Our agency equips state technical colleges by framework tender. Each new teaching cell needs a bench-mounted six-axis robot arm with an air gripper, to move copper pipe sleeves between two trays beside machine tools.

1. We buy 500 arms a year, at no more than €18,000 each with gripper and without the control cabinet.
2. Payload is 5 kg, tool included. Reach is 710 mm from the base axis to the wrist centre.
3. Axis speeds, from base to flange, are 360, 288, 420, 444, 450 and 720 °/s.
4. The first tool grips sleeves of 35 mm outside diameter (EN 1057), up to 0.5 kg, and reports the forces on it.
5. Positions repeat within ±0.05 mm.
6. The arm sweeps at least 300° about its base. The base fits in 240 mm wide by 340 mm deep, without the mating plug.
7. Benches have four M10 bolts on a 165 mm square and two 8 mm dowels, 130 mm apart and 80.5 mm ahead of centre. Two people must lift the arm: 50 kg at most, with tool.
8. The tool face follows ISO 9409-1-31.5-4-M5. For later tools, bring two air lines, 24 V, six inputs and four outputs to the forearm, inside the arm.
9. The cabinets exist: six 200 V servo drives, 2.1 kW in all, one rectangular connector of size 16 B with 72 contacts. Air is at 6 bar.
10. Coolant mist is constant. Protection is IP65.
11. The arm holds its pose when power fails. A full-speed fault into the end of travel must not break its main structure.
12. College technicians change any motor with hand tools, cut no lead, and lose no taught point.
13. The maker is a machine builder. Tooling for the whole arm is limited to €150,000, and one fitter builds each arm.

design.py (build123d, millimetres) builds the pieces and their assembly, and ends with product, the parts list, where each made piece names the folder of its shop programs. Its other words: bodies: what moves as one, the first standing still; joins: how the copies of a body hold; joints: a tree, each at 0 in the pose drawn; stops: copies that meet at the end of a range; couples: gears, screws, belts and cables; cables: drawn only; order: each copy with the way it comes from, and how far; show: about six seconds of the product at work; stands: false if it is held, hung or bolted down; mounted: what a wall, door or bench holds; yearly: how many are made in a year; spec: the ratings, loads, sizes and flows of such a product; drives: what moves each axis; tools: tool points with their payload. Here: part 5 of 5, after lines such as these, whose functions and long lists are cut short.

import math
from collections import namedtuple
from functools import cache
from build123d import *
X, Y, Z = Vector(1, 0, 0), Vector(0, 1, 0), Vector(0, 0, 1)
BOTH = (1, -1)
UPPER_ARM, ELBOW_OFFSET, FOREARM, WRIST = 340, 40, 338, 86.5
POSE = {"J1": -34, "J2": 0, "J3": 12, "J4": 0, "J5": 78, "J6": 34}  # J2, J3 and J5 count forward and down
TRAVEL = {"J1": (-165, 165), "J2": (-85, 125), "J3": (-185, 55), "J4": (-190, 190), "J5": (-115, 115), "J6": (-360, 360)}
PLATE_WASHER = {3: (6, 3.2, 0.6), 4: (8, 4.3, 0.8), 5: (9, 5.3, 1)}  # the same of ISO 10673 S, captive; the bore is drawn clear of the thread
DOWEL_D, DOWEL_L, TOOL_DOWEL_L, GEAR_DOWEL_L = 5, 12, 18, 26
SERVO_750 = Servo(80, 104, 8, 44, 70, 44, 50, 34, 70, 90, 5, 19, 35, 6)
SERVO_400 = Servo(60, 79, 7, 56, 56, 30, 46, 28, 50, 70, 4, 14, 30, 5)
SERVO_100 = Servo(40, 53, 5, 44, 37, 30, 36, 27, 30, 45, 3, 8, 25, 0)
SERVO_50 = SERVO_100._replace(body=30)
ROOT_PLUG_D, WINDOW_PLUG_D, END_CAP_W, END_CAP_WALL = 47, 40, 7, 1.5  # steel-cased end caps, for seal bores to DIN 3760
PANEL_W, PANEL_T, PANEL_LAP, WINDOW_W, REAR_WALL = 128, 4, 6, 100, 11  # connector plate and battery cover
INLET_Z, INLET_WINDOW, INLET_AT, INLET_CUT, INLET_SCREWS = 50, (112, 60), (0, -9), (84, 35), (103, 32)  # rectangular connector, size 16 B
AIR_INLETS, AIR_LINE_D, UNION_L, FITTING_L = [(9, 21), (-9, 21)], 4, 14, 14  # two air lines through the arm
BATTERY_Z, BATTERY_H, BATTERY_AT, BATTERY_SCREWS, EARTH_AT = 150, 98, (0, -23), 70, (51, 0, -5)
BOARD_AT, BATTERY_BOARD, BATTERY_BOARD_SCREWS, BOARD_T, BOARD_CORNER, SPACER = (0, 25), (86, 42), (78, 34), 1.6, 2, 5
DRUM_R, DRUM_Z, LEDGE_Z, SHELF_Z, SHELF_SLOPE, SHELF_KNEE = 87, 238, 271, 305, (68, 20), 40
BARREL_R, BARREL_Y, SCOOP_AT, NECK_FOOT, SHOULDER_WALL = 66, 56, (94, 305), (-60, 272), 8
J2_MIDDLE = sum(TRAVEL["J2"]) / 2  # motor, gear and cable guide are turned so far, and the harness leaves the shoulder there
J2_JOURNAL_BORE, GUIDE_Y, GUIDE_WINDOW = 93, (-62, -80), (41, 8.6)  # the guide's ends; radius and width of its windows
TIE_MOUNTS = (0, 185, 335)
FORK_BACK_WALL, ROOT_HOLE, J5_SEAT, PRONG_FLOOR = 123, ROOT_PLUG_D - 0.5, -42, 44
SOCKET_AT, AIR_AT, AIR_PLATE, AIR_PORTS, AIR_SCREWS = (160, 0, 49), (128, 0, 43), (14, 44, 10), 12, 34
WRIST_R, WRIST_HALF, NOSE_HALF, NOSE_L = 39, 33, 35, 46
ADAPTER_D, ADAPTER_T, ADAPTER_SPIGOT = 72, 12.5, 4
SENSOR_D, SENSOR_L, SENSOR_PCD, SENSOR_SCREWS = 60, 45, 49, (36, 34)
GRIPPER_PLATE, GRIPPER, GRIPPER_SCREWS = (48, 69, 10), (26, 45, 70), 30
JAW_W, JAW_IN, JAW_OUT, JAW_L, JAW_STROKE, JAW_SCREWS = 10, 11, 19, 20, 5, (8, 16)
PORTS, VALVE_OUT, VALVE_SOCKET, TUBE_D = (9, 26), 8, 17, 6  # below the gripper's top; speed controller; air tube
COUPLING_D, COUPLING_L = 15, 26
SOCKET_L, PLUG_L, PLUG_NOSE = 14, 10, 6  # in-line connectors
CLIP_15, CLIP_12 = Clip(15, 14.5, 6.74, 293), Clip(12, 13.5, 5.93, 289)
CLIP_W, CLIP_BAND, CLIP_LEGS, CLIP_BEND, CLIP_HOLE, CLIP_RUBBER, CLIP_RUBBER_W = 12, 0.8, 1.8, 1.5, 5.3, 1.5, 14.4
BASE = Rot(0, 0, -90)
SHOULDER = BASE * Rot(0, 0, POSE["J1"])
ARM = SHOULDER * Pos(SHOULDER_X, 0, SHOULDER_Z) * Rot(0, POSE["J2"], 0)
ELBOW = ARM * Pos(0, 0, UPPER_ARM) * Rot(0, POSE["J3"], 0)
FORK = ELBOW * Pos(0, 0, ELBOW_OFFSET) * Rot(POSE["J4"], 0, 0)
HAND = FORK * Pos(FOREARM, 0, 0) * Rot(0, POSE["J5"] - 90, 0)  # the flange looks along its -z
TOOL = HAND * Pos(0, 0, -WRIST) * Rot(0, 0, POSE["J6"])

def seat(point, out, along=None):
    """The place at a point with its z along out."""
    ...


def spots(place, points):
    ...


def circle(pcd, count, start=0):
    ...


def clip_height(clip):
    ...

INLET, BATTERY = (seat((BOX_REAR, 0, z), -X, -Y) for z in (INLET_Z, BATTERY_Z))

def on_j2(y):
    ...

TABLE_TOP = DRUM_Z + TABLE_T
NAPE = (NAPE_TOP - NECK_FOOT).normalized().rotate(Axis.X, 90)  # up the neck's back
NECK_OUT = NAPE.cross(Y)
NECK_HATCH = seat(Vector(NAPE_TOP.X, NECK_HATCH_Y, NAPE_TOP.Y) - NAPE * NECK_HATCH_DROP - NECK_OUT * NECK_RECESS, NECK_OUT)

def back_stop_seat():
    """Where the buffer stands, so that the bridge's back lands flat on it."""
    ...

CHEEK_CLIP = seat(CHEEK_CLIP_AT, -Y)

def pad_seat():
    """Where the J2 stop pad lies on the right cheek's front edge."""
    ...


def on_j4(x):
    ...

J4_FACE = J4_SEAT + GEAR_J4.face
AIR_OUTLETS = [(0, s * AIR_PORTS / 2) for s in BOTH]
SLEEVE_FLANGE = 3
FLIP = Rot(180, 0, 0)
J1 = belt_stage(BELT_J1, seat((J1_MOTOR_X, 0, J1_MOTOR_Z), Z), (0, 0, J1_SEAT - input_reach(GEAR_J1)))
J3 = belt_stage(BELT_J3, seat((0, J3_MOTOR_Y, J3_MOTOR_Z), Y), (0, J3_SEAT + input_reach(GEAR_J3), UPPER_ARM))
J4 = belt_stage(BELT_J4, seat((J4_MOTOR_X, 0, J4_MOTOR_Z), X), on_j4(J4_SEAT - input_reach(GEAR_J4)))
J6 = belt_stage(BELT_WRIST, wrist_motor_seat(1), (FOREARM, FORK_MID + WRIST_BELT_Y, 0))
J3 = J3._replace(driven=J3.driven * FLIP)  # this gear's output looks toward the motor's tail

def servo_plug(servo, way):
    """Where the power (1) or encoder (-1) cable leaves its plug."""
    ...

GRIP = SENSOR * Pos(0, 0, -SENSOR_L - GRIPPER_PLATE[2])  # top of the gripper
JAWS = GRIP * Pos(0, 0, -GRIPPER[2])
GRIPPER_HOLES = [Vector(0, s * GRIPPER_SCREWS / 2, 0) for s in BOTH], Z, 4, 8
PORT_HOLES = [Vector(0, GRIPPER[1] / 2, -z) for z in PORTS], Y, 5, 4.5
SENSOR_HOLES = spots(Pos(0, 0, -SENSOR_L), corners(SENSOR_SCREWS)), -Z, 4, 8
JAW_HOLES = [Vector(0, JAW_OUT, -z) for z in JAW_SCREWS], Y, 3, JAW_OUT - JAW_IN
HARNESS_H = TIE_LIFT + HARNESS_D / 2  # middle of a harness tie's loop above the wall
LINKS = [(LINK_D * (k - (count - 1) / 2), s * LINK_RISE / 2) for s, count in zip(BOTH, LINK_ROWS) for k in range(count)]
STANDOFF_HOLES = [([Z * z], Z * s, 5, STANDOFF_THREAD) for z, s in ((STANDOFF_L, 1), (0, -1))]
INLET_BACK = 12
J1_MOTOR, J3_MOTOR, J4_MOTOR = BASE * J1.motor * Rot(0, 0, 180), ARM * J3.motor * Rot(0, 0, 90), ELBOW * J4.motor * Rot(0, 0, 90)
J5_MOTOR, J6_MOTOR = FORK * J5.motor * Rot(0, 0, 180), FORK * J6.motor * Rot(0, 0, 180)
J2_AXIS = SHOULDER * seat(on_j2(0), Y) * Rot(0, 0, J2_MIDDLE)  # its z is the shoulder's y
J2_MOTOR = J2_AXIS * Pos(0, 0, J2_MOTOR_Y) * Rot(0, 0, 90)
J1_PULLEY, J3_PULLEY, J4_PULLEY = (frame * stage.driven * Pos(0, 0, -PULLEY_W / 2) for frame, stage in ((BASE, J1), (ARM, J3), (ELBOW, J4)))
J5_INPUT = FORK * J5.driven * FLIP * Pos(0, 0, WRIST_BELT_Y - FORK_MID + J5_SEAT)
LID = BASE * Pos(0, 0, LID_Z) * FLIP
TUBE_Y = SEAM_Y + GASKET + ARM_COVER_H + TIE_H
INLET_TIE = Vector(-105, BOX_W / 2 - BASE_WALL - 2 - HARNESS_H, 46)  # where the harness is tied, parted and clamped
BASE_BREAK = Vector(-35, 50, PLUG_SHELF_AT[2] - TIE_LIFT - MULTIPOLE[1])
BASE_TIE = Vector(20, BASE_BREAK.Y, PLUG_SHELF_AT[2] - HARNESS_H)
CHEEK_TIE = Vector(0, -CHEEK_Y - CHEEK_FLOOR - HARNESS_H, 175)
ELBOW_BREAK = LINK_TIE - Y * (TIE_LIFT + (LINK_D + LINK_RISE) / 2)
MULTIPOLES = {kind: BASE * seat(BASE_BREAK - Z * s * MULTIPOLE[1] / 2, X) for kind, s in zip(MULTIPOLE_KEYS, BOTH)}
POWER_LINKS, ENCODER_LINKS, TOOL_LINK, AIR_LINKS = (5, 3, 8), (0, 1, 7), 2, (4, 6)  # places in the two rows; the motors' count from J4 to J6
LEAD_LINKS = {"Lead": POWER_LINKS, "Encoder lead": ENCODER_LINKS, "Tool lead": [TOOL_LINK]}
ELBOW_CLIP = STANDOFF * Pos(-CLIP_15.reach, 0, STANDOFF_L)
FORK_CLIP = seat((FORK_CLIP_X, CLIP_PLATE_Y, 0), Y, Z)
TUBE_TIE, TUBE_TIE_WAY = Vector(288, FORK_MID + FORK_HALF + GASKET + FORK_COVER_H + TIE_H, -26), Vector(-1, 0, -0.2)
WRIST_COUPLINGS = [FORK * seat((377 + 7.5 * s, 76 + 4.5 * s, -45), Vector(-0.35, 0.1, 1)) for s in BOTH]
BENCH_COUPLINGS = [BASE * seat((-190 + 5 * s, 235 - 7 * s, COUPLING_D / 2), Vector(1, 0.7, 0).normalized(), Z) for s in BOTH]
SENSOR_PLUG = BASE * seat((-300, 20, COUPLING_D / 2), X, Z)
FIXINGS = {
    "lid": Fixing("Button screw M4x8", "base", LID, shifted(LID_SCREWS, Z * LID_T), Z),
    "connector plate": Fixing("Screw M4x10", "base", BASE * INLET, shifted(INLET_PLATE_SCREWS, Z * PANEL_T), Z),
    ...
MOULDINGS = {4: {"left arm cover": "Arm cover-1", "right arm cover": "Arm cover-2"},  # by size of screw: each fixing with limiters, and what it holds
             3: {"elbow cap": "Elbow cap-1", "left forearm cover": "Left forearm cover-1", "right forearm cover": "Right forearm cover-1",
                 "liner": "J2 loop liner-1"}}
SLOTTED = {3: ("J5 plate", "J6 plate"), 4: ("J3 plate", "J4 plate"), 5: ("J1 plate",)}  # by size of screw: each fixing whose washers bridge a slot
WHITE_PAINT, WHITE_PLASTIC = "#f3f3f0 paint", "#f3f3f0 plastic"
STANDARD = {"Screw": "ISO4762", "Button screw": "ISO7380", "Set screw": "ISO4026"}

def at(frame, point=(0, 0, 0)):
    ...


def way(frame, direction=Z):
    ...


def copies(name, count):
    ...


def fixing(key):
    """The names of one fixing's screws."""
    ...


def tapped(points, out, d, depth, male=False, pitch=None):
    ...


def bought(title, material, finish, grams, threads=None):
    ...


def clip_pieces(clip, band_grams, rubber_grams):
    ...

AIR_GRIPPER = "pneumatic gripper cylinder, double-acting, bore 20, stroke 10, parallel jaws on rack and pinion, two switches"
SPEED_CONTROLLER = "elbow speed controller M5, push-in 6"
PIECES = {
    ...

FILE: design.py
    "Air union": bought("miniature push-in union, 4 mm tube, 10 bar", "acetal (POM)", "black plastic", 2),
    **clip_pieces(CLIP_15, 6.6, 1.6), **clip_pieces(CLIP_12, 5.9, 1.3),
    "Clip standoff": bought("hexagon standoff M5 x 30, female-female, 8 across flats, brass", "brass", "brass", 11,
                            [thread for hole in STANDOFF_HOLES for thread in tapped(*hole)]),
    "J3 washer": bought("hardened washer ISO 7089, 4.3 x 9 x 0.8, 300 HV", "steel", "blackened steel", 0.3),
    **{f"Plate washer M{size}": bought(f"hardened washer ISO 10673 S, {outside} x {thickness}, 300 HV, captive on its M{size}", "steel", "blackened steel", grams)
       for (size, (outside, _, thickness)), grams in zip(PLATE_WASHER.items(), (0.1, 0.25, 0.37))},
    **{name: bought(f"sealing end cap {bore} x {END_CAP_W}, NBR on a steel case, face painted white", "rubber NBR", WHITE_PAINT, grams)
       for name, bore, grams in (("Root plug", ROOT_PLUG_D, 13), ("Window plug", WINDOW_PLUG_D, 10))},
    "Base connector": bought("power and signal inlet, heavy-duty rectangular connector 16 B, 72 contacts and earth, 250 V 10 A, IP65 with flange gasket",
                             "aluminium", "grey paint", 270),
    "Air inlet": bought("bulkhead push-in union M10x1, 4 mm tube, 10 bar", "brass", "nickel", 11, tapped([(0, 0, 0)], Z, 10, 8, male=True)),
    "Air fitting": bought("miniature push-in connector M5, 4 mm tube, round body with hexagon socket, 10 bar", "brass", "nickel", 3,
                          tapped([(0, 0, 0)], Z, 5, 3, male=True)),
    "Hub washer": bought("hardened washer ISO 7092, 8.4 x 15 x 1.6, 300 HV", "steel", "blackened steel", 1.5),
    "Earth terminal": bought("ring terminal M4, 1.5 mm2", "copper", "tin", 1),
    "Encoder battery": bought("battery pack 3.6 V in holder, three AA lithium primary cells in parallel, each behind its own Schottky diode", "PP", "black plastic", 70),
    "Board spacer": bought("spacer sleeve 6 x 3.2 x 5", "aluminium", "aluminium", 0.3),
    "Shaft end washer": bought("large washer 5.3 x 25 x 1.5", "steel", "zinc steel", 5.5),
    "Tool socket": bought("circular connector M12, 12 pins, front panel socket with O-ring, 30 V 1.5 A", "brass", "nickel", 18,
                          tapped([(0, 0, 0)], Z, 16, 10, male=True) + tapped([Z * 3], Z, 12, 8, pitch=1)),
    "Socket cap": bought("sealing cap M12", "PA6", "black plastic", 5, tapped([Z * 3], Z, 12, 6, male=True, pitch=1)),
    "Force sensor": bought("six-axis force and torque sensor 60 x 45, 24 V 2 W", "aluminium", "stainless steel", 280, tapped(*SENSOR_HOLES)),
    "Sensor plug": bought("circular connector plug M12, 12 pins, moulded, 30 V 1.5 A", "TPU", "black plastic", 15),
    "Gripper body": bought(AIR_GRIPPER, "aluminium", "aluminium", 200, tapped(*GRIPPER_HOLES) + tapped(*PORT_HOLES)),
    "Gripper jaw": bought(AIR_GRIPPER, "stainless steel", "bright steel", 22, tapped(*JAW_HOLES)),
    "Speed controller": bought(SPEED_CONTROLLER, "brass", "black plastic", 6, tapped([(0, 0, 0)], Z, 5, 3, male=True)),
    "Speed controller needle": bought(SPEED_CONTROLLER, "brass", "nickel", 2),
    "Air coupling": bought("push-in air coupling 6", "acetal (POM)", "#f2b705 plastic", 5),
    "Tie mount": bought("self-adhesive tie mount 19 x 19 with cable tie", "PA6", "#e9e3d2 plastic", 1),
    **dict.fromkeys(("Harness tie", "Base plug tie", "Elbow plug tie"), bought("tie mount 28 x 28 for epoxy bonding, with cable tie 4.8", "PA6", "black plastic", 3)),
    "Toothed washer": bought("toothed lock washer DIN 6798 A 4.3", "spring steel", "zinc steel", 0.15),
    "Dowel": {"bought": f"ISO2338 {DOWEL_D}x{DOWEL_L}"},
    "Tool dowel": {"bought": f"ISO2338 {DOWEL_D}x{TOOL_DOWEL_L}"},
    "Gear dowel": {"bought": f"ISO2338 {DOWEL_D}x{GEAR_DOWEL_L}"},
    **{f.screw: {"bought": STANDARD[f.screw.rsplit(" ", 1)[0]] + " " + f.screw.split()[-1]} for f in FIXINGS.values()},
}

MOTORS = {"J1": (750, 1), "J2": (750, 2), "J3": (400, 1), "J4": (100, 1), "J5": (50, 1), "J6": (50, 2)}  # watts, copy


def motor(joint, parts=("stator", "brake", "encoder", "rotor")):
    return [f"Servo {MOTORS[joint][0]} {part}-{MOTORS[joint][1]}" for part in parts]


def case(joint):
    return motor(joint)[:3]


def reducer(joint):
    return [f"{joint} reducer {part}-1" for part in ("housing", "input", "output")]


def rings(name, copy=1):
    return [f"{name} outer ring-{copy}", f"{name} inner ring-{copy}"]


def one(*names):
    return [f"{name}-1" for name in names]


def clip_parts(clip, copy=1):
    return [f"Clip {clip.d} band-{copy}", f"Clip {clip.d} rubber-{copy}"]


def connector(name, copy=1):
    return [f"{name} socket-{copy}", f"{name} plug-{copy}"]


def limiters():
    """For each fixing of a moulding: the moulding's name, and its limiters' names."""
    for size, mouldings in MOULDINGS.items():
        count = 0
        for key, moulding in mouldings.items():
            before, count = count, count + len(FIXINGS[key].points)
            yield key, (moulding, copies(f"Limiter M{size}", count)[before:])


def plate_washers():
    """For each fixing of a slotted plate: its washers' names."""
    for size, keys in SLOTTED.items():
        count = 0
        for key in keys:
            before, count = count, count + len(FIXINGS[key].points)
            yield key, copies(f"Plate washer M{size}", count)[before:]


LIMITED, PLATE_WASHERS = dict(limiters()), dict(plate_washers())
BASE_CONNECTORS = [connector(kind) for kind in MULTIPOLES]
ELBOW_CONNECTORS = [connector(kind, k + 1) for kind, links in LEAD_LINKS.items() for k in range(len(links))] \
    + [[c] for c in copies("Air union", len(AIR_LINKS))]
CUP_DOWELS, ARM_DOWELS, ADAPTER_DOWELS, J3_DOWELS, RETAINER_DOWEL = (copies("Dowel", 10)[k:k + 2] for k in (1, 3, 5, 7, 9))
PLATE_DOWELS = copies("Tool dowel", 3)[1:]
# The air couplings at the wrist hang on their tubes; they count with the forearm
BODIES = {
    "base": one("Base"),
    "shoulder": one("J1 reducer output", "Turntable", "J2 back stop", "J1 sleeve", "Dowel", "Shoulder", "J2 circular spline", "O-ring", "Bearing carrier",
                    "J2 roller bearing outer ring", "Bearing retainer", "J2 journal", "J2 support bearing inner ring", "Carrier O-ring", "J2 cable guide")
                + case("J2") + ["Harness tie-4"] + one("Neck gasket", "Neck cover", "Gear dowel", "J2 wear sleeve") + RETAINER_DOWEL,
    "upper arm": one("Upper arm", "Support cheek", "Bridge gasket", "J2 flexspline", "J2 hub", "J2 roller bearing inner ring", "J2 support bearing outer ring",
                     "J2 stop pad", "J3 bumper", "J3 motor plate", "J3 belt", "J3 reducer housing", "J3 support bearing outer ring")
                 + case("J3") + copies("Arm gasket", 2) + copies("Arm cover", 2) + copies("Tie mount", 6) + ["Harness tie-2"] + clip_parts(CLIP_15)
                 + one("J2 shim", "J3 stop pin", "J3 stop collar", "J2 loop liner", "Elbow plug tie") + [c for pair in ELBOW_CONNECTORS for c in pair]
                 + one("J2 seal", "J2 support seal", "J3 support seal") + copies("Hub washer", 8) + CUP_DOWELS + ARM_DOWELS,
    "elbow": one("Elbow housing", "J3 reducer output", "J3 journal", "J3 support bearing inner ring", "Cap gasket", "Elbow cap", "J4 motor plate", "J4 belt",
                 "J4 reducer housing", "Window plug", "Clip standoff") + case("J4") + clip_parts(CLIP_15, 2) + copies("J3 washer", 8) + J3_DOWELS,
    "forearm": one("Forearm", "J4 reducer output", "J4 sleeve", "Root plug", "Tool board", "Tool socket", "Socket cap", "Air plate", "J5 reducer housing",
                   "J5 support bearing outer ring", "Left forearm gasket", "Left forearm cover", "Right forearm gasket", "Right forearm cover")
               + one("J5 bearing cup", "J5 support seal", "Clip plate") + case("J5") + case("J6") + clip_parts(CLIP_12) + ["Tie mount-7"]
               + [c for name in ("Wrist motor plate", "Wrist belt", "Air coupling", "Air fitting") for c in copies(name, 2)],
    "wrist": one("Wrist housing", "J5 reducer output", "J5 journal", "J5 support bearing inner ring", "Bearing spacer", "Cross shaft seal", "J6 reducer housing")
             + copies("Shaft bearing outer ring", 2),
    "flange": one("Tool flange", "J6 reducer output", "Tool dowel", "Sensor adapter", "Force sensor", "Gripper plate", "Gripper body")
              + copies("Speed controller", 2) + copies("Speed controller needle", 2) + ADAPTER_DOWELS + PLATE_DOWELS,
    "left jaw": ["Gripper jaw-1", "Left finger-1"],
    "right jaw": ["Gripper jaw-2", "Right finger-1"],
    **{f"{j} input": one(f"{j} reducer input", f"{j} gear pulley") for j in ("J1", "J3", "J4")},
    **{f"{j} rotor": motor(j, ["rotor"]) + one(f"{j} motor pulley") for j in ("J1", "J3", "J4")},
    "J2 rotor": motor("J2", ["rotor"]) + one("J2 wave generator", "Shaft end washer"),
    "J5 input": ["J5 reducer input-1", "Plain wrist pulley-1"],
    "J5 rotor": motor("J5", ["rotor"]) + ["Wrist pulley-1"],
    "J6 input": ["J6 reducer input-1", "Mitre gear-2"],
    "J6 cross shaft": ["Cross shaft-1", "Mitre gear-1", "Plain wrist pulley-2"] + copies("Shaft bearing inner ring", 2),
    "J6 rotor": motor("J6", ["rotor"]) + ["Wrist pulley-2"],
}


def hinge(name, on, moves, frame, axis=Z):
    joint = {"name": name, "type": "hinge", "on": on, "moves": moves, "at": at(frame), "axis": way(frame, axis)}
    return {**joint, "range": [end - POSE[name] for end in TRAVEL[name]]} if name in TRAVEL else joint


JOINTS = [
    hinge("J1", "base", "shoulder", SHOULDER * Pos(0, 0, DRUM_Z)),
    hinge("J2", "shoulder", "upper arm", ARM, Y),
    hinge("J3", "upper arm", "elbow", ELBOW, Y),
    hinge("J4", "elbow", "forearm", FORK * Pos(J4_FACE, 0, 0), X),
    hinge("J5", "forearm", "wrist", HAND, Y),
    hinge("J6", "wrist", "flange", TOOL),
    *[hinge(name, on, name, frame) for name, on, frame in (
        ("J1 input", "base", BASE * J1.driven), ("J1 rotor", "base", J1_MOTOR), ("J2 rotor", "shoulder", J2_MOTOR),
        ("J3 input", "upper arm", ARM * J3.driven * FLIP), ("J3 rotor", "upper arm", J3_MOTOR),
        ("J4 input", "elbow", ELBOW * J4.driven), ("J4 rotor", "elbow", J4_MOTOR),
        ("J5 input", "forearm", J5_INPUT), ("J5 rotor", "forearm", J5_MOTOR * FLIP),
        ("J6 input", "wrist", HAND * Pos(0, 0, -NOSE_L)), ("J6 cross shaft", "wrist", FORK * J6.driven), ("J6 rotor", "forearm", J6_MOTOR))],
    *[{"name": name, "type": "slide", "on": "flange", "moves": name, "at": at(JAWS), "axis": way(JAWS, -Y * s), "range": [0, JAW_STROKE]}
      for name, s in (("left jaw", 1), ("right jaw", -1))],
]

RATIO = {"J1": 80, "J2": 100, "J3": 80, "J4": 50, "J5": 80, "J6": 50}
COUPLES = [
    *[{"follows": f"{j} input", "drive": j, "ratio": -RATIO[j], "between": reducer(j)[1:], "unit": True} for j in ("J1", "J3", "J4", "J5", "J6")],
    {"follows": "J2 rotor", "drive": "J2", "ratio": -RATIO["J2"], "between": one("J2 wave generator", "J2 flexspline"), "unit": True},
    *[{"follows": f"{j} rotor", "drive": f"{j} input", "between": one(f"{j} motor pulley", f"{j} gear pulley"), "belt": f"{j} belt-1"} for j in ("J1", "J3", "J4")],
    {"follows": "J5 rotor", "drive": "J5 input", "between": ["Wrist pulley-1", "Plain wrist pulley-1"], "belt": "Wrist belt-1"},
    {"follows": "J6 cross shaft", "drive": "J6 input", "ratio": 1, "between": copies("Mitre gear", 2)},
    # The J6 motor also turns once with each turn of J5, which the controller allows for; here it follows J6 alone
    {"follows": "J6 rotor", "drive": "J6 cross shaft", "between": ["Wrist pulley-2", "Plain wrist pulley-2"], "belt": "Wrist belt-2"},
    {"follows": "right jaw", "drive": "left jaw", "ratio": 1, "between": ["Gripper jaw-2", "Gripper jaw-1"], "unit": True},
]

# Rated and peak torque are the lesser of the gear's rating and motor torque x ratio x 70%; the drives' current limits enforce the peak.
# J3 needs the high-torque series of its gear: the standard one of the same sizes is rated 34 N m.
DRIVES = [
    *[{"joint": j, "by": motor(j, ("stator", "rotor")), "rated": rated, "peak": peak, "speed": speed, "brake": True, **({"with": "J5"} if j == "J6" else {})}
      for j, rated, peak, speed in (("J1", 118, 304, 360), ("J2", 137, 333, 288), ("J3", 44, 96, 420), ("J4", 16, 34, 444), ("J5", 8.9, 26, 450), ("J6", 5.6, 16, 720))],
    {"joint": "left jaw", "by": ["Gripper body-1", "Gripper jaw-1"], "rated": 42, "peak": 50, "speed": 100},
]


# ---------------------------------------------------------------- order of assembly
def put(names, frame, direction, travel):
    return {"put": [names] if isinstance(names, str) else names, "from": way(frame, direction), "travel": travel}


def fasten(*keys):
    return [put(fixing(key), FIXINGS[key].frame, FIXINGS[key].out, int(FIXINGS[key].screw.split("x")[1]) + (22 if "Set" in FIXINGS[key].screw else 2)) for key in keys]


def fasten_slotted(key):
    return [{**step, "put": [c]} for step in fasten(key) for pair in zip(PLATE_WASHERS[key], step["put"]) for c in pair]


def group(name, first, steps, frame, direction, travel):
    """Built on the bench, then put in as one."""
    return [{"group": name, "steps": [{"put": first}, *steps]}, put(f"@{name}", frame, direction, travel)]


def hollow_gear_steps(j, pulley):
    return [*group(f"{j} gear", reducer(j), [put(f"{j} gear pulley-1", pulley, -Z, 15), *fasten(f"{j} gear pulley")], pulley, Z, 80), *fasten(f"{j} gear")]


def belt_motor_steps(j, place, direction, travel, names=None, extras=()):
    plate_copy, pulley, belt = names or one(f"{j} motor plate", f"{j} motor pulley", f"{j} belt")
    steps = [put(plate_copy, place, Z, 45), *fasten(f"{j} motor"), put(pulley, place, Z, 25), *fasten(f"{j} motor pulley"), *extras]
    # The endless belt goes in hung on the motor's flanged pulley, is slid sideways onto the plain one while the motor is loose,
    # and is tensioned in the plate's slots
    return [*group(f"{j} drive", motor(j), steps, place, direction, travel), {"put": [belt], "in_place": "wound"}, *fasten_slotted(f"{j} plate")]


def moulding_steps(key, travel=30):
    """The limiters are pressed into a moulding on the bench."""
    (moulding, sleeves), frame, out = LIMITED[key], FIXINGS[key].frame, FIXINGS[key].out
    return [*group(key, [moulding], [put(sleeves, frame, -out, 8)], frame, out, travel), *fasten(key)]


def cover_steps(key, gasket_copy):
    return [put(gasket_copy, FIXINGS[key].frame, Z, 30), *moulding_steps(key)]


# Service: cells and battery board come out with the battery cover, behind which the J1 belt is checked; the J1 motor leaves through the base lid.
# The J3 motor and belt and the J2 grease plug lie under the left arm cover, the J4 motor under the elbow cap and its belt behind the window's plug,
# wrist motors, belts and tool board under the forearm covers. The support cheek and the J5 bearing cup slide off with their bearings and seals,
# and bare the journals' screws; the J2 motor lies behind its journal. No lead is cut for any of it: the J1 belt comes off over the base's plugs,
# and the J4 belt, the support cheek and the J2 journal over those below the elbow. The window's and the root's plugs are pierced, levered out and renewed.
ORDER = [
    {"put": ["Base-1"]},
    *hollow_gear_steps("J1", J1_PULLEY), put("J1 seal-1", BASE, Z, 20),
    *group("turntable", ["Turntable-1"], [put("Dowel-1", BASE, Z, 15)], BASE, Z, 30),
    *fasten("turntable"), put("J1 sleeve-1", BASE, Z, 100), *fasten("J1 sleeve"),
    put("Shoulder-1", BASE, Z, 30), *fasten("shoulder"), put("J2 back stop-1", SHOULDER * back_stop_seat(), Z, 15),
    *group("stop post", ["J1 stop post-1"], [put("J1 stop buffer-1", BASE, Y, 10), put("J1 stop buffer-2", BASE, -Y, 10)], BASE, Z, 30), *fasten("stop post"),
    *belt_motor_steps("J1", J1_MOTOR, -Z, 200),
    put(motor("J2"), J2_AXIS, -Z, 110), *fasten("J2 motor"),
    put("J2 wave generator-1", J2_AXIS, Z, 50), put("Shaft end washer-1", J2_AXIS, Z, 20), *fasten("wave generator"),
    put("Gear dowel-1", J2_AXIS, Z, 50), put("J2 circular spline-1", J2_AXIS, Z, 40),
    *group("J2 output", ["J2 hub-1"], [
        put(rings("J2 roller bearing"), J2_AXIS, Z, 20), put(CUP_DOWELS, J2_AXIS, -Z, 15), put(ARM_DOWELS, J2_AXIS, Z, 15),
        *group("carrier", ["Bearing carrier-1"], [put("J2 wear sleeve-1", J2_AXIS, Z, 20)], J2_AXIS, -Z, 50), put("J2 flexspline-1", J2_AXIS, -Z, 30), *fasten("flexspline"),
        put("O-ring-1", J2_AXIS, -Z, 25), put("Carrier O-ring-1", J2_AXIS, -Z, 20)], J2_AXIS, Z, 45),
    *group("retainer", ["Bearing retainer-1"], [put(RETAINER_DOWEL, J2_AXIS, -Z, 15)], J2_AXIS, Z, 25),
    *fasten("J2 gear", "J2 grease inlet", "J2 grease outlet"), put("J2 shim-1", J2_AXIS, Z, 15),
    put("J2 journal-1", J2_AXIS, -Z, 70), *fasten("J2 journal"), put("J2 cable guide-1", J2_AXIS, -Z, 60),
    put("Neck gasket-1", SHOULDER, NECK_OUT, 15),
    *group("neck cover", ["Neck cover-1"], [put("Harness tie-4", SHOULDER, -NECK_OUT, 10)], SHOULDER, NECK_OUT, 45), *fasten("neck cover"),
    *group("upper arm", ["Upper arm-1"], [put("J2 seal-1", ARM, -Y, 15)], ARM, Y, 140), put(copies("Hub washer", 8), ARM, Y, 10), *fasten("hub"),
    *hollow_gear_steps("J3", J3_PULLEY),
    *group("elbow", ["Elbow housing-1"], [put(J3_DOWELS, ARM, Y, 25)], ARM, -Y, 30), put(copies("J3 washer", 8), ARM, -Y, 100), *fasten("J3 output"),
    put("J3 journal-1", ARM, -Y, 20), *fasten("J3 journal"),
    *group("support cheek", ["Support cheek-1"], [
        *[put(names, ARM, Y, 25) for j in ("J2", "J3") for names in (rings(f"{j} support bearing"), f"{j} support seal-1")],
        put("Bridge gasket-1", ARM, Y, 15), *fasten("J3 pin plug"),
        put("J3 stop pin-1", ARM, Y, 40), put("J3 stop collar-1", ARM, Y, 22), put("J3 bumper-1", ARM, Y, 12),
        put("J2 stop pad-1", ARM * pad_seat(), Z, 10), *fasten("stop pad")], ARM, -Y, 70),
    *fasten("bridge"), *moulding_steps("liner", 55),
    *belt_motor_steps("J3", J3_MOTOR, Z, 150),
    *hollow_gear_steps("J4", J4_PULLEY),
    *belt_motor_steps("J4", J4_MOTOR, -Z, 130, extras=[put("Clip standoff-1", ELBOW, Z, 20), *fasten("standoff")]), put("Window plug-1", ELBOW, -Y, 12),
    put("Forearm-1", FORK, X, 25), *fasten("J4 output"), put("J4 sleeve-1", FORK, X, 340), *fasten("J4 sleeve"), put("Root plug-1", FORK, X, 120),
    put("Wrist housing-1", FORK, X, 90),
    put(reducer("J5"), FORK, -Y, 40), *fasten("J5 gear", "J5 output"), put("Plain wrist pulley-1", FORK, -Y, 20), *fasten("J5 gear pulley"),
    *group("cross drive", ["Cross shaft-1"], [
        put(rings("Shaft bearing", 1), HAND, Y, 40), put("Bearing spacer-1", HAND, Y, 35), put("Cross shaft seal-1", HAND, Y, 30),
        put(rings("Shaft bearing", 2), HAND, Y, 25), put("J5 journal-1", HAND, Y, 40), put("Mitre gear-1", HAND, -Y, 20), *fasten("cross mitre")], HAND, Y, 50),
    *fasten("J5 journal"),
    *group("J5 support", ["J5 bearing cup-1"], [put(rings("J5 support bearing"), HAND, Y, 15), put("J5 support seal-1", HAND, -Y, 10)], HAND, Y, 30),
    *fasten("J5 bearing cup"), put("Plain wrist pulley-2", HAND, Y, 20), *fasten("cross pulley"),
    *group("J6 gear", reducer("J6"), [put("Mitre gear-2", HAND, Z, 20), *fasten("input mitre")], HAND, -Z, 45), *fasten("J6 gear", "wrist plugs"),
    *belt_motor_steps("J5", J5_MOTOR, Z, 110, ["Wrist motor plate-1", "Wrist pulley-1", "Wrist belt-1"]),
    *belt_motor_steps("J6", J6_MOTOR, Z, 110, ["Wrist motor plate-2", "Wrist pulley-2", "Wrist belt-2"]),
    put("Clip plate-1", FORK, -Y, 50), *fasten("clip plate"), put(clip_parts(CLIP_12), FORK, Y, 60), *fasten("forearm clip"),
    {"put": clip_parts(CLIP_15, 2), "path": [at(Rot(*ELBOW.orientation), move) for move in (-X * 2, (0, -16, -17), -Z * 10, -Y * 110)]}, *fasten("elbow clip"),
    put(clip_parts(CLIP_15), ARM, -Y, 30), *fasten("cheek clip"),
    {"put": ["Harness tie-1"], "path": [at(BASE, move) for move in (-Y * 2, X * 60, -Y * 30, -Z * 70)]},
    put("Harness tie-2", ARM, -Y, 40), put("Harness tie-3", BASE, -Z, 70),
    *group("elbow plugs", ["Elbow plug tie-1"], [put(pair, ARM, Z, 25) for pair in ELBOW_CONNECTORS], ARM, -Y, 40),
    *group("base plugs", ["Base plug tie-1"], [put(pair, BASE, X, 25) for pair in BASE_CONNECTORS], BASE, -Z, 70),
    put("Tool board-1", FORK, Y, 45), *fasten("tool board"),
    put("Tool socket-1", FORK, Z, 20), put("Socket cap-1", FORK, Z, 15),
    *group("air plate", ["Air plate-1"], [put(copies("Air fitting", 2), FORK, -Z, 10)], FORK, Z, 30), *fasten("air plate", "air plugs", "forearm plug", "prong"),
    put("Toothed washer-1", BASE, -X, 15), put("Earth terminal-1", BASE, -X, 15), *fasten("earth"), put(one("Connector gasket", "Battery gasket"), BASE, -X, 15),
    *group("connector plate", ["Connector plate-1"], [put("Base connector-1", BASE, -X, 20), *fasten("connector"), put(copies("Air inlet", 2), BASE, -X, 20)], BASE, -X, 40),
    *fasten("connector plate"),
    *group("battery cover", ["Battery cover-1"], [
        put("Encoder battery-1", BASE, X, 20), *fasten("battery"),
        put(copies("Board spacer", 4), BASE, X, 20), put("Battery board-1", BASE, X, 20), *fasten("battery board")], BASE, -X, 40),
    *fasten("battery cover"),
    put("Lid gasket-1", LID, Z, 30), put("Base lid-1", LID, Z, 30), *fasten("lid"),
    *cover_steps("left arm cover", "Arm gasket-1"), *cover_steps("right arm cover", "Arm gasket-2"), *cover_steps("elbow cap", "Cap gasket-1"),
    *cover_steps("left forearm cover", "Left forearm gasket-1"), *cover_steps("right forearm cover", "Right forearm gasket-1"),
    put("Zero block-1", BASE, X, 20), *fasten("zero block", "base plugs"),
    put("Tool flange-1", TOOL, -Z, 10), *fasten("flange"),
    *group("adapter", ["Sensor adapter-1"], [put("Tool dowel-1", TOOL, Z, 20), put(ADAPTER_DOWELS, TOOL, -Z, 15)], TOOL, -Z, 15), *fasten("adapter"),
    put("Force sensor-1", TOOL, -Z, 10), *fasten("sensor"),
    *group("gripper", ["Gripper body-1", *copies("Gripper jaw", 2)], [
        *group("gripper plate", ["Gripper plate-1"], [put(PLATE_DOWELS, TOOL, Z, 20)], TOOL, Z, 10), *fasten("gripper")], TOOL, -Z, 10),
    *fasten("gripper plate"),
    put("Left finger-1", TOOL, Y, 15), put("Right finger-1", TOOL, -Y, 15), *fasten("left finger", "right finger"),
    *[put([f"Speed controller-{k}", f"Speed controller needle-{k}"], TOOL, Y, 20) for k in (1, 2)],
    put(copies("Tie mount", 6)[:3], ARM, Y, 10), put(copies("Tie mount", 6)[3:], ARM, -Y, 10), put("Tie mount-7", FORK, Y, 10),
    put(copies("Air coupling", 2), FORK, Y, 30), put([*copies("Air coupling", 4)[2:], "Sensor plug-1"], BASE, Z, 30),
]

# ---------------------------------------------------------------- harness and tubes
FRAMES = {"base": BASE, "shoulder": SHOULDER, "upper arm": ARM, "elbow": ELBOW, "forearm": FORK, "flange": TOOL}
LAY = 4  # between neighbours in the bundle
INLET_END = (INLET * Pos(*INLET_AT, PANEL_T - INLET_BACK)).position
GUIDE_ANGLE = -180 - J2_MIDDLE
ARM_SHIFT, ELBOW_SHIFT = Vector(0.6, 1.3), Vector(1.6, 0.1)  # these centre what is left of the bundle beyond J2's motor, and beyond J3's
LOOP = [((-13, -103, 43), (-1, -0.1, 0.3)), ((-31, -103, 67), (0, 0.1, 1)), ((-4, -87, 94), (1, 0, 0)),
        ((18, -97, 112), (0.2, -0.6, 1)), ((3, -99, 146), (-0.7, 1, 0.9))]  # the middle of J2's loop, and its direction
WRAP_R, WRAP_T, WRAP_TURNS = 9.2, 1, 15  # PTFE spiral wrap round that loop; its band, 12 wide, is drawn by its thickness
Lead = namedtuple("Lead", "bundle pin ribbon link")


def lead(ring, angle, pin, lane=0, layer=0, link=0):
    """A lead's place in the round bundle, at the base's plugs, in the two layers in which it passes the J2 guide, and in the rows below the elbow."""
    ribbon = lane * LAY, layer * LAY / 2 - (lane * LAY) ** 2 / (2 * GUIDE_WINDOW[0])
    return Lead(Vector(circle(2 * ring * LAY, 1, angle)[0]), pin, ribbon, LINKS[link])


MOTOR_LEADS = {  # power and brake (1), encoder (-1)
    1: {"J2": lead(1.9, 30, (2, -3)), "J3": lead(1.9, 270, (-7, -11), 1, -1), "J4": lead(1.75, 210, (-13, -9), -2, -1, POWER_LINKS[0]),
        "J5": lead(1, 60, (1, -11), 1, 1, POWER_LINKS[1]), "J6": lead(1, 300, (-12, -5), 0, -1, POWER_LINKS[2])},
    -1: {"J2": lead(1.75, 90, (2, 11)), "J3": lead(1.75, 330, (13, 3), 2, -1), "J4": lead(1.75, 150, (-8, 11), -2, 1, ENCODER_LINKS[0]),
         "J5": lead(1, 120, (6, 8), -1, 1, ENCODER_LINKS[1]), "J6": lead(1, 240, (-13, 3), -1, -1, ENCODER_LINKS[2])}}
TOOL_LEAD, AIR_LEADS = lead(0, 0, (-13, 7), 0, 1, TOOL_LINK), [lead(1, 0, (1, -18), 2, 1, AIR_LINKS[0]), lead(1, 180, (-21, 4), -3, 0, AIR_LINKS[1])]


def via(body, *stations):
    """Points of a cable on one link, each (point, direction) in that link's frame."""
    return [[body, at(FRAMES[body], point), way(FRAMES[body], direction)] for point, direction in stations]


def plug_end(body, place, servo, which):
    return [[body, at(place, servo_plug(servo, which)), way(place, -X)]]


def round_j2(radius, y, angle):
    """A point near the J2 axis; the angle counts forward from straight below it."""
    return Vector(radius * math.sin(math.radians(angle)), y, -radius * math.cos(math.radians(angle)))


def laid(body, place, *stations):
    """Points of one lead of a bundle; each station is the bundle's middle, its direction and its x."""
    return via(body, *[(spots(seat(middle, Vector(direction), x), [place])[0], direction) for middle, direction, x in stations])


def fanned(before, after):
    """Joins two runs of a lead that look the same way by an S of two equal arcs."""
    start, direction, end = (Vector(v) for v in (*before[-1][1:], after[0][1]))
    chord = (end - start).normalized()
    return [*before, [after[0][0], at(Pos(), (start + end) / 2), way(Pos(), chord * 2 * chord.dot(direction) - direction)], *after]


def turned_back(run, point):
    """Carries a lead on in a half circle, to a point beside its end."""
    body, start, ahead = run[-1][0], Vector(run[-1][1]), Vector(run[-1][2])
    half = (Vector(at(FRAMES[body], point)) - start) / 2
    axis = Axis((0, 0, 0), ahead.cross(half))
    return run + [[body, at(Pos(), start + half - half.rotate(axis, angle)), way(Pos(), ahead.rotate(axis, angle))] for angle in (45, 90, 135, 180)]


def to_base_break(lead):
    """The base connector's own short leads, which end in the two sockets over the lid."""
    return fanned(laid("base", lead.bundle, (INLET_END + Y * 26, X, Y), (INLET_TIE, X, Y)), laid("base", lead.pin, (BASE_BREAK - X * SOCKET_L / 2, X, Y)))


def to_shoulder(lead):
    """From the base's plugs, round the drum and up the J1 axis."""
    return fanned(laid("base", lead.pin, (BASE_BREAK + X * (SOCKET_L / 2 + PLUG_L), X, Y)),
                  laid("base", lead.bundle, (BASE_TIE, X, Y), ((54, 18, 46), -Y, X), ((28, -10, 56), (-1, 0.1, 0.5), -Y), (Z * 110, Z, -Y), (Z * 170, Z, X - Y))) \
        + laid("shoulder", lead.bundle, (Z * (TABLE_TOP + 4), Z, X))


def to_cheek(lead):
    """Up the neck, over the J2 motor and out through the guide; then an S of 225 in the liner, of which the ends of the travel need 210."""
    beside = round_j2(1, 0, GUIDE_ANGLE - 90)
    return to_shoulder(lead) \
        + laid("shoulder", lead.bundle + ARM_SHIFT, ((-16, -8, 305), (-0.5, -0.2, 1), X + Y), (NECK_HATCH.position - NECK_OUT * HARNESS_H, NAPE, Y)) \
        + laid("shoulder", lead.ribbon, ((-18, -17, 381), (0.2, -0.2, 1), Y), ((13, -17, 424), (1, -0.1, 0.5), Y), ((40, -33, 421), (0.6, -1, -0.7), beside),
               *[(on_j2(0) + round_j2(GUIDE_WINDOW[0], y, GUIDE_ANGLE), -Y, beside) for y in (-BARREL_Y, GUIDE_Y[1])]) \
        + laid("upper arm", lead.bundle + ARM_SHIFT, (*LOOP[0], -Y), *[(p, direction, Y.cross(Vector(direction))) for p, direction in LOOP[1:]], (CHEEK_TIE, Z, X))


def loop_wrap():
    """The spiral band that takes the rubbing in J2's loop."""
    middle = Edge.make_spline([Vector(p) for p, _ in LOOP] + [CHEEK_TIE], [Vector(direction).normalized() for _, direction in LOOP] + [Z])
    stations, count = [], 4 * WRAP_TURNS
    for k in range(count + 1):
        along = middle % (k / count)
        out = Y.cross(along).normalized().rotate(Axis((0, 0, 0), along), 90 * k)
        stations.append((middle @ (k / count) + out * WRAP_R, along.cross(out) * 2 * math.pi * WRAP_R + along * middle.length / WRAP_TURNS))
    return cable(WRAP_T, "white plastic", via("upper arm", *stations))


def to_elbow_break(lead):
    return fanned(to_cheek(lead), laid("upper arm", lead.link, (ELBOW_BREAK - Z * SOCKET_L / 2, Z, X)))


def clamped(place, clip, sense):
    """The stations at both ends of a clip; the bundle runs along its y (sense 1) or against it."""
    return [(p, Plane(place).y_dir * sense) for p in spots(place, [(0, -s * sense * CLIP_W / 2, clip_height(clip)) for s in BOTH])]


def to_elbow(lead):
    """From its plug below the elbow, through the cheek's clip and the J3 journal to the elbow's clip."""
    place = lead.bundle + ELBOW_SHIFT
    return fanned(laid("upper arm", lead.link, (ELBOW_BREAK + Z * (SOCKET_L / 2 + PLUG_L), Z, X)),
                  laid("upper arm", place, *[(*end, X) for end in clamped(CHEEK_CLIP, CLIP_15, 1)],
                       ((-9, -93, UPPER_ARM - 22), (0.2, 0, 1), X), ((-2, -68, UPPER_ARM + 2), (0.1, 1, 0.2), X))) \
        + laid("elbow", place, *[(*end, X) for end in clamped(ELBOW_CLIP, CLIP_15, -1)])


def to_forearm(lead):
    """On through the J4 sleeve to the forearm's clip."""
    return to_elbow(lead) + laid("elbow", lead.bundle, ((20, 0, 46), (1, 0.1, 0), -Y - Z), (on_j4(48), X, -Y - Z)) \
        + laid("forearm", lead.bundle, (X * (FORK_BACK_WALL + SLEEVE_FLANGE), X, -Y - Z), *[(*end, -Y - Z) for end in clamped(FORK_CLIP, CLIP_12, 1)])


def cable(d, finish, through):
    return {"d": d, "finish": finish, "through": through}

def motor_cables(s):
    """Power and brake leads (1) or encoder leads (-1) from the base connector to each motor, from plug to plug."""
    leads = MOTOR_LEADS[s]
    colour, large, small = ("orange plastic", 5, 4) if s > 0 else ("green plastic", 3.5, 3.5)
    angle = 6 * s - J2_MIDDLE
    j2 = via("shoulder", (on_j2(0) + round_j2(55, -22, angle), (0, -1, 1)), (on_j2(0) + round_j2(41.5, -55, angle), -Y),
             (on_j2(0) + round_j2(38.5, -88, angle + 4 * s), round_j2(-0.9, -1, -J2_MIDDLE)))
    j3 = turned_back(to_cheek(leads["J3"]), (29, 2.5 * s - 73.5, CHEEK_TIE.Z)) \
        + via("upper arm", ((15 + 2 * s, -69.5, 131 - 7 * s), (-0.5, 0, -1)), ((3 + 7 * s, -50, 106), (-0.1, 1, 0)))
    j4 = via("elbow", ((-23, -1 - 2 * s, 43 + 2 * s), (-1, 0.2, -0.2)))
    j5 = via("forearm", ((195 - 4 * s, 16, -1 - 2 * s), (0.2, 1, 0.1)), ((204 - 2 * s, 37 + 3 * s, -13 - 3 * s), (0.5, 0.3, -1)))
    return [
        cable(large, colour, via("base", (INLET_END - Y * (7 * s + 6), X)) + plug_end("base", J1_MOTOR, SERVO_750, s)),
        *[cable(large if j in ("J2", "J3") else small, colour, to_base_break(leads[j])) for j in leads],
        cable(large, colour, to_shoulder(leads["J2"]) + j2 + plug_end("shoulder", J2_MOTOR, SERVO_750, -s)),
        cable(large, colour, j3 + plug_end("upper arm", J3_MOTOR, SERVO_400, -s)),
        *[cable(small, colour, to_elbow_break(leads[j])) for j in ("J4", "J5", "J6")],
        cable(small, colour, to_elbow(leads["J4"]) + j4 + plug_end("elbow", J4_MOTOR, SERVO_100, s)),
        cable(small, colour, to_forearm(leads["J5"]) + j5 + plug_end("forearm", J5_MOTOR, SERVO_50, s)),
        cable(small, colour, fanned(to_forearm(leads["J6"]), plug_end("forearm", J6_MOTOR, SERVO_50, -s))),
    ]


def air_lines(k):
    """From an inlet on the connector plate, with the harness to its union below the elbow, and on in a curl to its fitting under the air plate."""
    inlet = via("base", ((INLET * Pos(*AIR_INLETS[1 - k], PANEL_T - UNION_L)).position, X),
                [((-129, 39, 69), (1, 0.8, -0.7)), ((-131, 24, 73), (0.6, 1, -0.1))][k])
    curl = [[((188, -17, -2), (0.1, -1, 0)), ((178, -37, -4), (-1, -0.5, -0.1)), ((141, -21, 6), (-0.9, 1, 1))],
            [((188, 19, 9), (-0.1, 1, 0.4)), ((175, 34, 10), (-1, 0.2, -0.3)), ((133, 23, 6), (-0.3, -1, 0.3))]][k]
    fitting = Vector(AIR_AT) + (*AIR_OUTLETS[1 - k], -FITTING_L), Z
    return [cable(AIR_LINE_D, "black plastic", inlet + to_base_break(AIR_LEADS[k])[1:] + to_elbow_break(AIR_LEADS[k])),
            cable(AIR_LINE_D, "black plastic", to_forearm(AIR_LEADS[k]) + via("forearm", *curl, fitting))]


def board_lead(finish, s):
    """From the battery board's plus (1), sense (0) or minus pin (-1) to the base connector, with slack to lift the cover off."""
    return cable(1.6, finish, via("base", ((-156.2, s - 20, BATTERY_Z + BOARD_AT[1] + 2 * s), X), ((3 * s - 150, 2 * s - 33, 146), (0, -0.6, -1)),
                                  ((-140, 2 * s - 51, 108), (1, 0, -0.8)), ((-92, 2 * s - 52, 80), -Z), ((-135, 2 * s - 39, 60), (-1, 0.7, 0)),
                                  (INLET_END + (0, 2 * s - 25, 10), -X)))


def battery_leads(finish, s):
    """One pole, from the cells to the battery board, and on to the splices at the base connector."""
    cells, board = BATTERY_Z + BATTERY_AT[1], BATTERY_Z + BOARD_AT[1]
    return [cable(1.6, finish, via("base", ((-160, 27 + s, cells + 12), X), ((-148, 29 + s, cells + 25), Z), ((-156.2, 30 + s, board + 1 + s), -X))),
            board_lead(finish, s)]


def air_tubes(k):
    """From a speed controller, along the forearm, over the elbow and down the left cover to the cell's valve."""
    s = BOTH[k]
    port = Vector(VALVE_SOCKET - 6, GRIPPER[1] / 2 + VALVE_OUT, -ADAPTER_T - SENSOR_L - GRIPPER_PLATE[2] - PORTS[k])
    pair = s * (TUBE_D / 2 + 0.1)
    coupling = [["forearm", at(WRIST_COUPLINGS[k], Z * z), way(WRIST_COUPLINGS[k])] for z in (-COUPLING_L / 2, -1, 1, COUPLING_L / 2)]
    tail = via("flange", (port, X), (port + X * 8, X), ((48 - 4 * s, 30 - s, -52), Z)) + coupling[:2]
    run = [
        *coupling[2:],
        *via("forearm", ((332, 70, -19 + pair), (-1, 0, 0)), (TUBE_TIE + Z * pair, TUBE_TIE_WAY), ((226, 66, -37 + pair), (-1, 0, -0.08)), ((152, 70, -30 + pair), (-1, 0.1, 0.45))),
        *via("upper arm", ((120 + 4 * s, 80, 368), (-0.25, 0.1, 1)), ((68, 101, 406 + 4 * s), (-1, 0.45, 0)),
             *[((-pair, TUBE_Y, z), -Z) for z in TIE_MOUNTS[::-1]]),
        *via("base", ((84 + pair, 90 + pair, 270), (-0.1, 0.05, -1)), ((0, 135 + pair, 135), (-1, 0.35, -0.9)),
             ((-220, 165 + pair, 35), (-1, 0.1, -0.4)), ((-255 + 1.5 * pair, 196, 12), (0.2, 1, -0.3))),  # slack for J1
        ["base", at(BENCH_COUPLINGS[k], -Z * COUPLING_L / 2), way(BENCH_COUPLINGS[k])],
    ]
    return [cable(TUBE_D, "#1273de plastic", through) for through in (tail, run)]


# Supply rails, all from the controller's cabinet through the base connector, which uses 67 of its 72 contacts:
#   200 V three-phase from six servo drives (18 contacts). Each drive's current limit is set so that its gear sees no more than its peak torque;
#     rated current / limit: J1 4.0 / 9.0 A, J2 4.0 / 7.9 A, J3 2.5 / 3.3 A (0.75 mm2), J4 1.1 / 2.0 A, J5 1.0 / 2.9 A, J6 1.0 / 2.8 A (0.3 mm2).
#     One orange lead to each motor: U, V, W, earth and the brake pair.
#   24 V, 2 A for the six brakes (12 contacts), each from its own drive's brake output, in the orange leads.
#   5 V, 1 A for the six encoders (24 contacts). One green lead to each: three screened pairs of 0.08 mm2 for 5 V, serial data and the battery.
#   3.4 V, under 1 mA from the battery (3.6 V less one Schottky diode; the encoders warn at 3.1), through the battery board's fuse
#     to the six battery pairs, which are spliced behind the connector. Only its sense line, the yellow lead, has a contact.
#   24 V, 0.5 A for tools (12 contacts): grey lead of 0.14 mm2 to the tool board, which fuses it and passes six inputs and four outputs to the tool socket;
#     each output has a 0.2 A fuse and a diode for its valve's coil.
#   Protective earth: the motors' earth cores meet on the connector's earth terminal, and a green-yellow wire goes on to its own screw on a bare face of the base.
#     Shoulder, upper arm, elbow and forearm are earthed through the earth cores and flanges of the motors that they carry.
#   The cabinet holds the mains fuses.
# The force sensor and the gripper's two switches meet in the gripper's switch box; the black cable takes them (24 V, 0.2 A) to the cell's inputs.
# The emergency stop, in the cabinet and pendant, cuts the drives' torque and the brake supply, so that the brakes close.
# The leads have no jackets: they are loose, fine-stranded cores with thin ETFE walls (1.5, 1.15, 0.85 and 0.7 across) in a greased braid.
# The harness has three lengths, and no motor plug passes a sleeve or the guide:
#   The base connector's own leads end in the power and signal sockets over the lid.
#   The lower length goes down through the open neck and the J1 sleeve (24% full) with bare crimp contacts, which then latch into the base's two plugs.
#     Its upper end goes over the J2 motor and through the journal, and is laid sideways into the guide before that is pushed home.
#   The upper length has one 9 mm plug on each lead, and is drawn back one by one from the forearm through the J4 sleeve (46% full) and the J3 journal.
# A tie or clip holds it on each side of every joint, so no plug takes a pull. It twists freely over 410 at J1, 125 at J3 and 170 at J4.
# Under each, silicone tape builds the bundle up to 1 over the bore, so that it is squeezed; the tape isn't drawn
# The outer tubes and the black cable belong to the cell: they have slack for J1's whole travel, and at the wrist for the work on the trays.
BOX_Z = -ADAPTER_T - SENSOR_L - GRIPPER_PLATE[2] - 27  # the gripper's switch box
CABLES = [
    *motor_cables(1), *motor_cables(-1),
    *[cable(4, "grey plastic", run(TOOL_LEAD)) for run in (to_base_break, to_elbow_break)],
    cable(4, "grey plastic", to_forearm(TOOL_LEAD) + via("forearm", ((196, 21, 7), (0.1, 1, -0.2)), ((188, 43, -18), (-0.8, 0, -1)), ((174, 24, -32), -Y))),
    cable(4, "grey plastic", via("forearm", ((186, 24, -22), Y), ((178, 42, -1), (-0.3, 0, 1)), ((167, 20, 22), (-0.4, -1, 0.1)), (Vector(SOCKET_AT) - Z * 10, Z))),
    *air_lines(0), *air_lines(1), loop_wrap(),
    *battery_leads("red plastic", 1), *battery_leads("black plastic", -1),
    cable(2.5, "#9ab520 plastic", via("base", (INLET_END + (0, -32, 2), X), ((-148, -24, 56), (0, 0.4, 1)), ((-166, -40, 76), (-0.2, -1, -0.1)),
                                      ((INLET * Pos(EARTH_AT) * Pos(0, 14, 1.5)).position, -Z))),
    *air_tubes(0), *air_tubes(1),
    cable(2.5, "grey plastic", via("flange", ((-12, -38, -40), (0, -1, -0.6)), ((-12, -46, -75), -Z), ((-18, -26, BOX_Z - 7), Y), ((-18, -10, BOX_Z - 7), Y))),
    cable(3, "dark grey plastic", via("flange", ((-12, 27, -20), (0, 1, 0.5)), ((-14, 50, -34), -Z), ((-28, 42, -68), (0, -0.4, -1)), ((-19, 10, BOX_Z + 6), -Y))),
    cable(TUBE_D, "black rubber", [
        *via("flange", ((-19, -10, BOX_Z + 5), -Y), ((-22, -61, -75), (0, -1, 0.8)), ((-28, -92, -20), Z)),
        *via("forearm", ((318, -72, -25), (-1, 0.1, 0.7)), ((200, -69, 15), (-1, 0, 0.2)), ((90, -84, 28), (-1, -0.4, 0))),
        *via("upper arm", ((14, -118, 392), (-0.7, -0.3, -1)), *[((0, -TUBE_Y, z), -Z) for z in TIE_MOUNTS[::-1]]),
        *via("base", ((-62, -114, 290), (-0.2, 0, -1)), ((-95, -125, 170), (-0.4, 0.05, -1)), ((-200, -95, 45), (-1, 0.3, -0.6)),
             ((-350, -65, 5), (-1, 0.2, 0)), ((-385, -18, 5), Y)),  # slack for J1
        ["base", at(SENSOR_PLUG), way(SENSOR_PLUG)],
    ]),
    board_lead("yellow plastic", 0),
]

product = {
    "name": "Six-axis industrial robot arm, 5 kg, 710 mm reach, with air gripper",
    "yearly": 500,
    "pieces": PIECES,
    "bodies": {body: names + [c for key, f in FIXINGS.items() if f.body == body for c in fixing(key) + PLATE_WASHERS.get(key, [])]
               + [c for key, (_, sleeves) in LIMITED.items() if FIXINGS[key].body == body for c in sleeves] for body, names in BODIES.items()},
    "joins": [
        *[[*one(a, b), "press"] for a, b in (
            ("J1 seal", "Base"), ("Dowel", "Turntable"), ("Tool dowel", "Sensor adapter"), ("Root plug", "Forearm"), ("J2 roller bearing inner ring", "J2 hub"),
            ("Window plug", "Elbow housing"), ("J2 seal", "Upper arm"), ("J2 support seal", "Support cheek"), ("J3 support seal", "Support cheek"),
            ("J5 support seal", "J5 bearing cup"), ("Cross shaft seal", "Bearing spacer"), ("J2 wear sleeve", "Bearing carrier"), ("Gear dowel", "Shoulder"),
            ("J3 stop pin", "Support cheek"), ("J3 stop collar", "Support cheek"), ("J3 bumper", "J3 stop pin"))],
        *[[*one(a, b), "glue"] for a, b in (  # the support bearings' inner rings float axially on their greased journals
            ("J2 support bearing outer ring", "Support cheek"), ("J3 support bearing outer ring", "Support cheek"),
            ("J5 support bearing outer ring", "J5 bearing cup"), ("Bearing spacer", "J5 journal"), ("J2 cable guide", "J2 journal"))],
        [*RETAINER_DOWEL, "Bearing retainer-1", "press"],
        *[[c, "Elbow housing-1", "press"] for c in J3_DOWELS],
        *[[c, moulding, "press"] for moulding, sleeves in LIMITED.values() for c in sleeves],
        *[[pair[0], tie, "tie"] for tie, pairs in (("Base plug tie-1", BASE_CONNECTORS), ("Elbow plug tie-1", ELBOW_CONNECTORS)) for pair in pairs],
        *[[c, "J1 stop post-1", "glue"] for c in copies("J1 stop buffer", 2)],
        *[[c, "J5 journal-1", "glue"] for c in copies("Shaft bearing outer ring", 2)],  # retaining compound; a lip takes the gears' thrust
        *[[c, wall, "glue"] for c, wall in zip(copies("Harness tie", 4) + one("Base plug tie", "Elbow plug tie"),
                                               one("Base", "Support cheek", "Base", "Neck cover", "Base", "Support cheek"))],
        *[[c, "Cross shaft-1", "press"] for c in copies("Shaft bearing inner ring", 2)],
        *[[c, "Sensor adapter-1", "press"] for c in ADAPTER_DOWELS],
        *[[c, "Gripper plate-1", "press"] for c in PLATE_DOWELS],
        *[[c, "J2 hub-1", "press"] for c in CUP_DOWELS + ARM_DOWELS],
        *[[c, f"Arm cover-{1 + k // 3}", "glue"] for k, c in enumerate(copies("Tie mount", 6))],
        ["Tie mount-7", "Left forearm cover-1", "glue"],
    ],
    "joints": JOINTS,
    "stops": [{"joint": "left jaw", "at": 0, "between": ["Gripper jaw-1", "Gripper body-1"]},
              {"joint": "left jaw", "at": JAW_STROKE, "between": copies("Gripper jaw", 2)}],
    "couples": COUPLES,
    "drives": DRIVES,
    # The payload includes the tool, and keeps within 8.4 N m about J4 and J5: that is 2.5 kg at these fingers (248 from J5), held level.
    # The gripper is for light sleeves: by friction it holds 0.9 kg.
    "tools": [{"on": "Tool flange-1", "at": at(TOOL), "payload_kg": 5}],
    "cables": CABLES,
    "order": ORDER,
    "show": [
        {"move": {"J1": 10, "J2": 35, "J3": -2, "J5": -33, "J6": -10}, "seconds": 1.1},
        {"move": {"left jaw": JAW_STROKE}, "seconds": 0.3},
        {"move": {"J1": 45, "J2": -15, "J3": -10, "J4": 50, "J5": -50, "J6": -50}, "seconds": 1.5},
        {"move": {"J1": 80, "J2": 40, "J3": -10, "J4": 0, "J5": -30, "J6": 45}, "seconds": 1.6},
        {"move": {"left jaw": 0}, "seconds": 0.3},
        {"move": {"J1": 0, "J2": 0, "J3": 0, "J5": 0, "J6": 0}, "seconds": 1.4},
    ],
    "stands": False,
    "mounted": ["Base-1"],  # the four M10 bolts and their washers belong to the bench and aren't drawn
    "spec": {
        "grams": 41000,  # 40 kg arm and 1 kg of tool
        "volts": 200, "watts": 2100, "ip": 65, "mates": [["Tool flange-1", "PCD 31.5"]],
        "loads": [{"on": "Tool flange-1", "newtons": 100, "way": [0, 0, -1], "at": at(TOOL)}],  # the payload, speeding up at 1 g
        "flows": [{"of": "air", "bar": 6, "in": at(GRIP, p + Vector(VALVE_SOCKET - 1, VALVE_OUT)), "out": at(GRIP, p - Y * 2), "bore": 2} for p in PORT_HOLES[0]],
    },
}
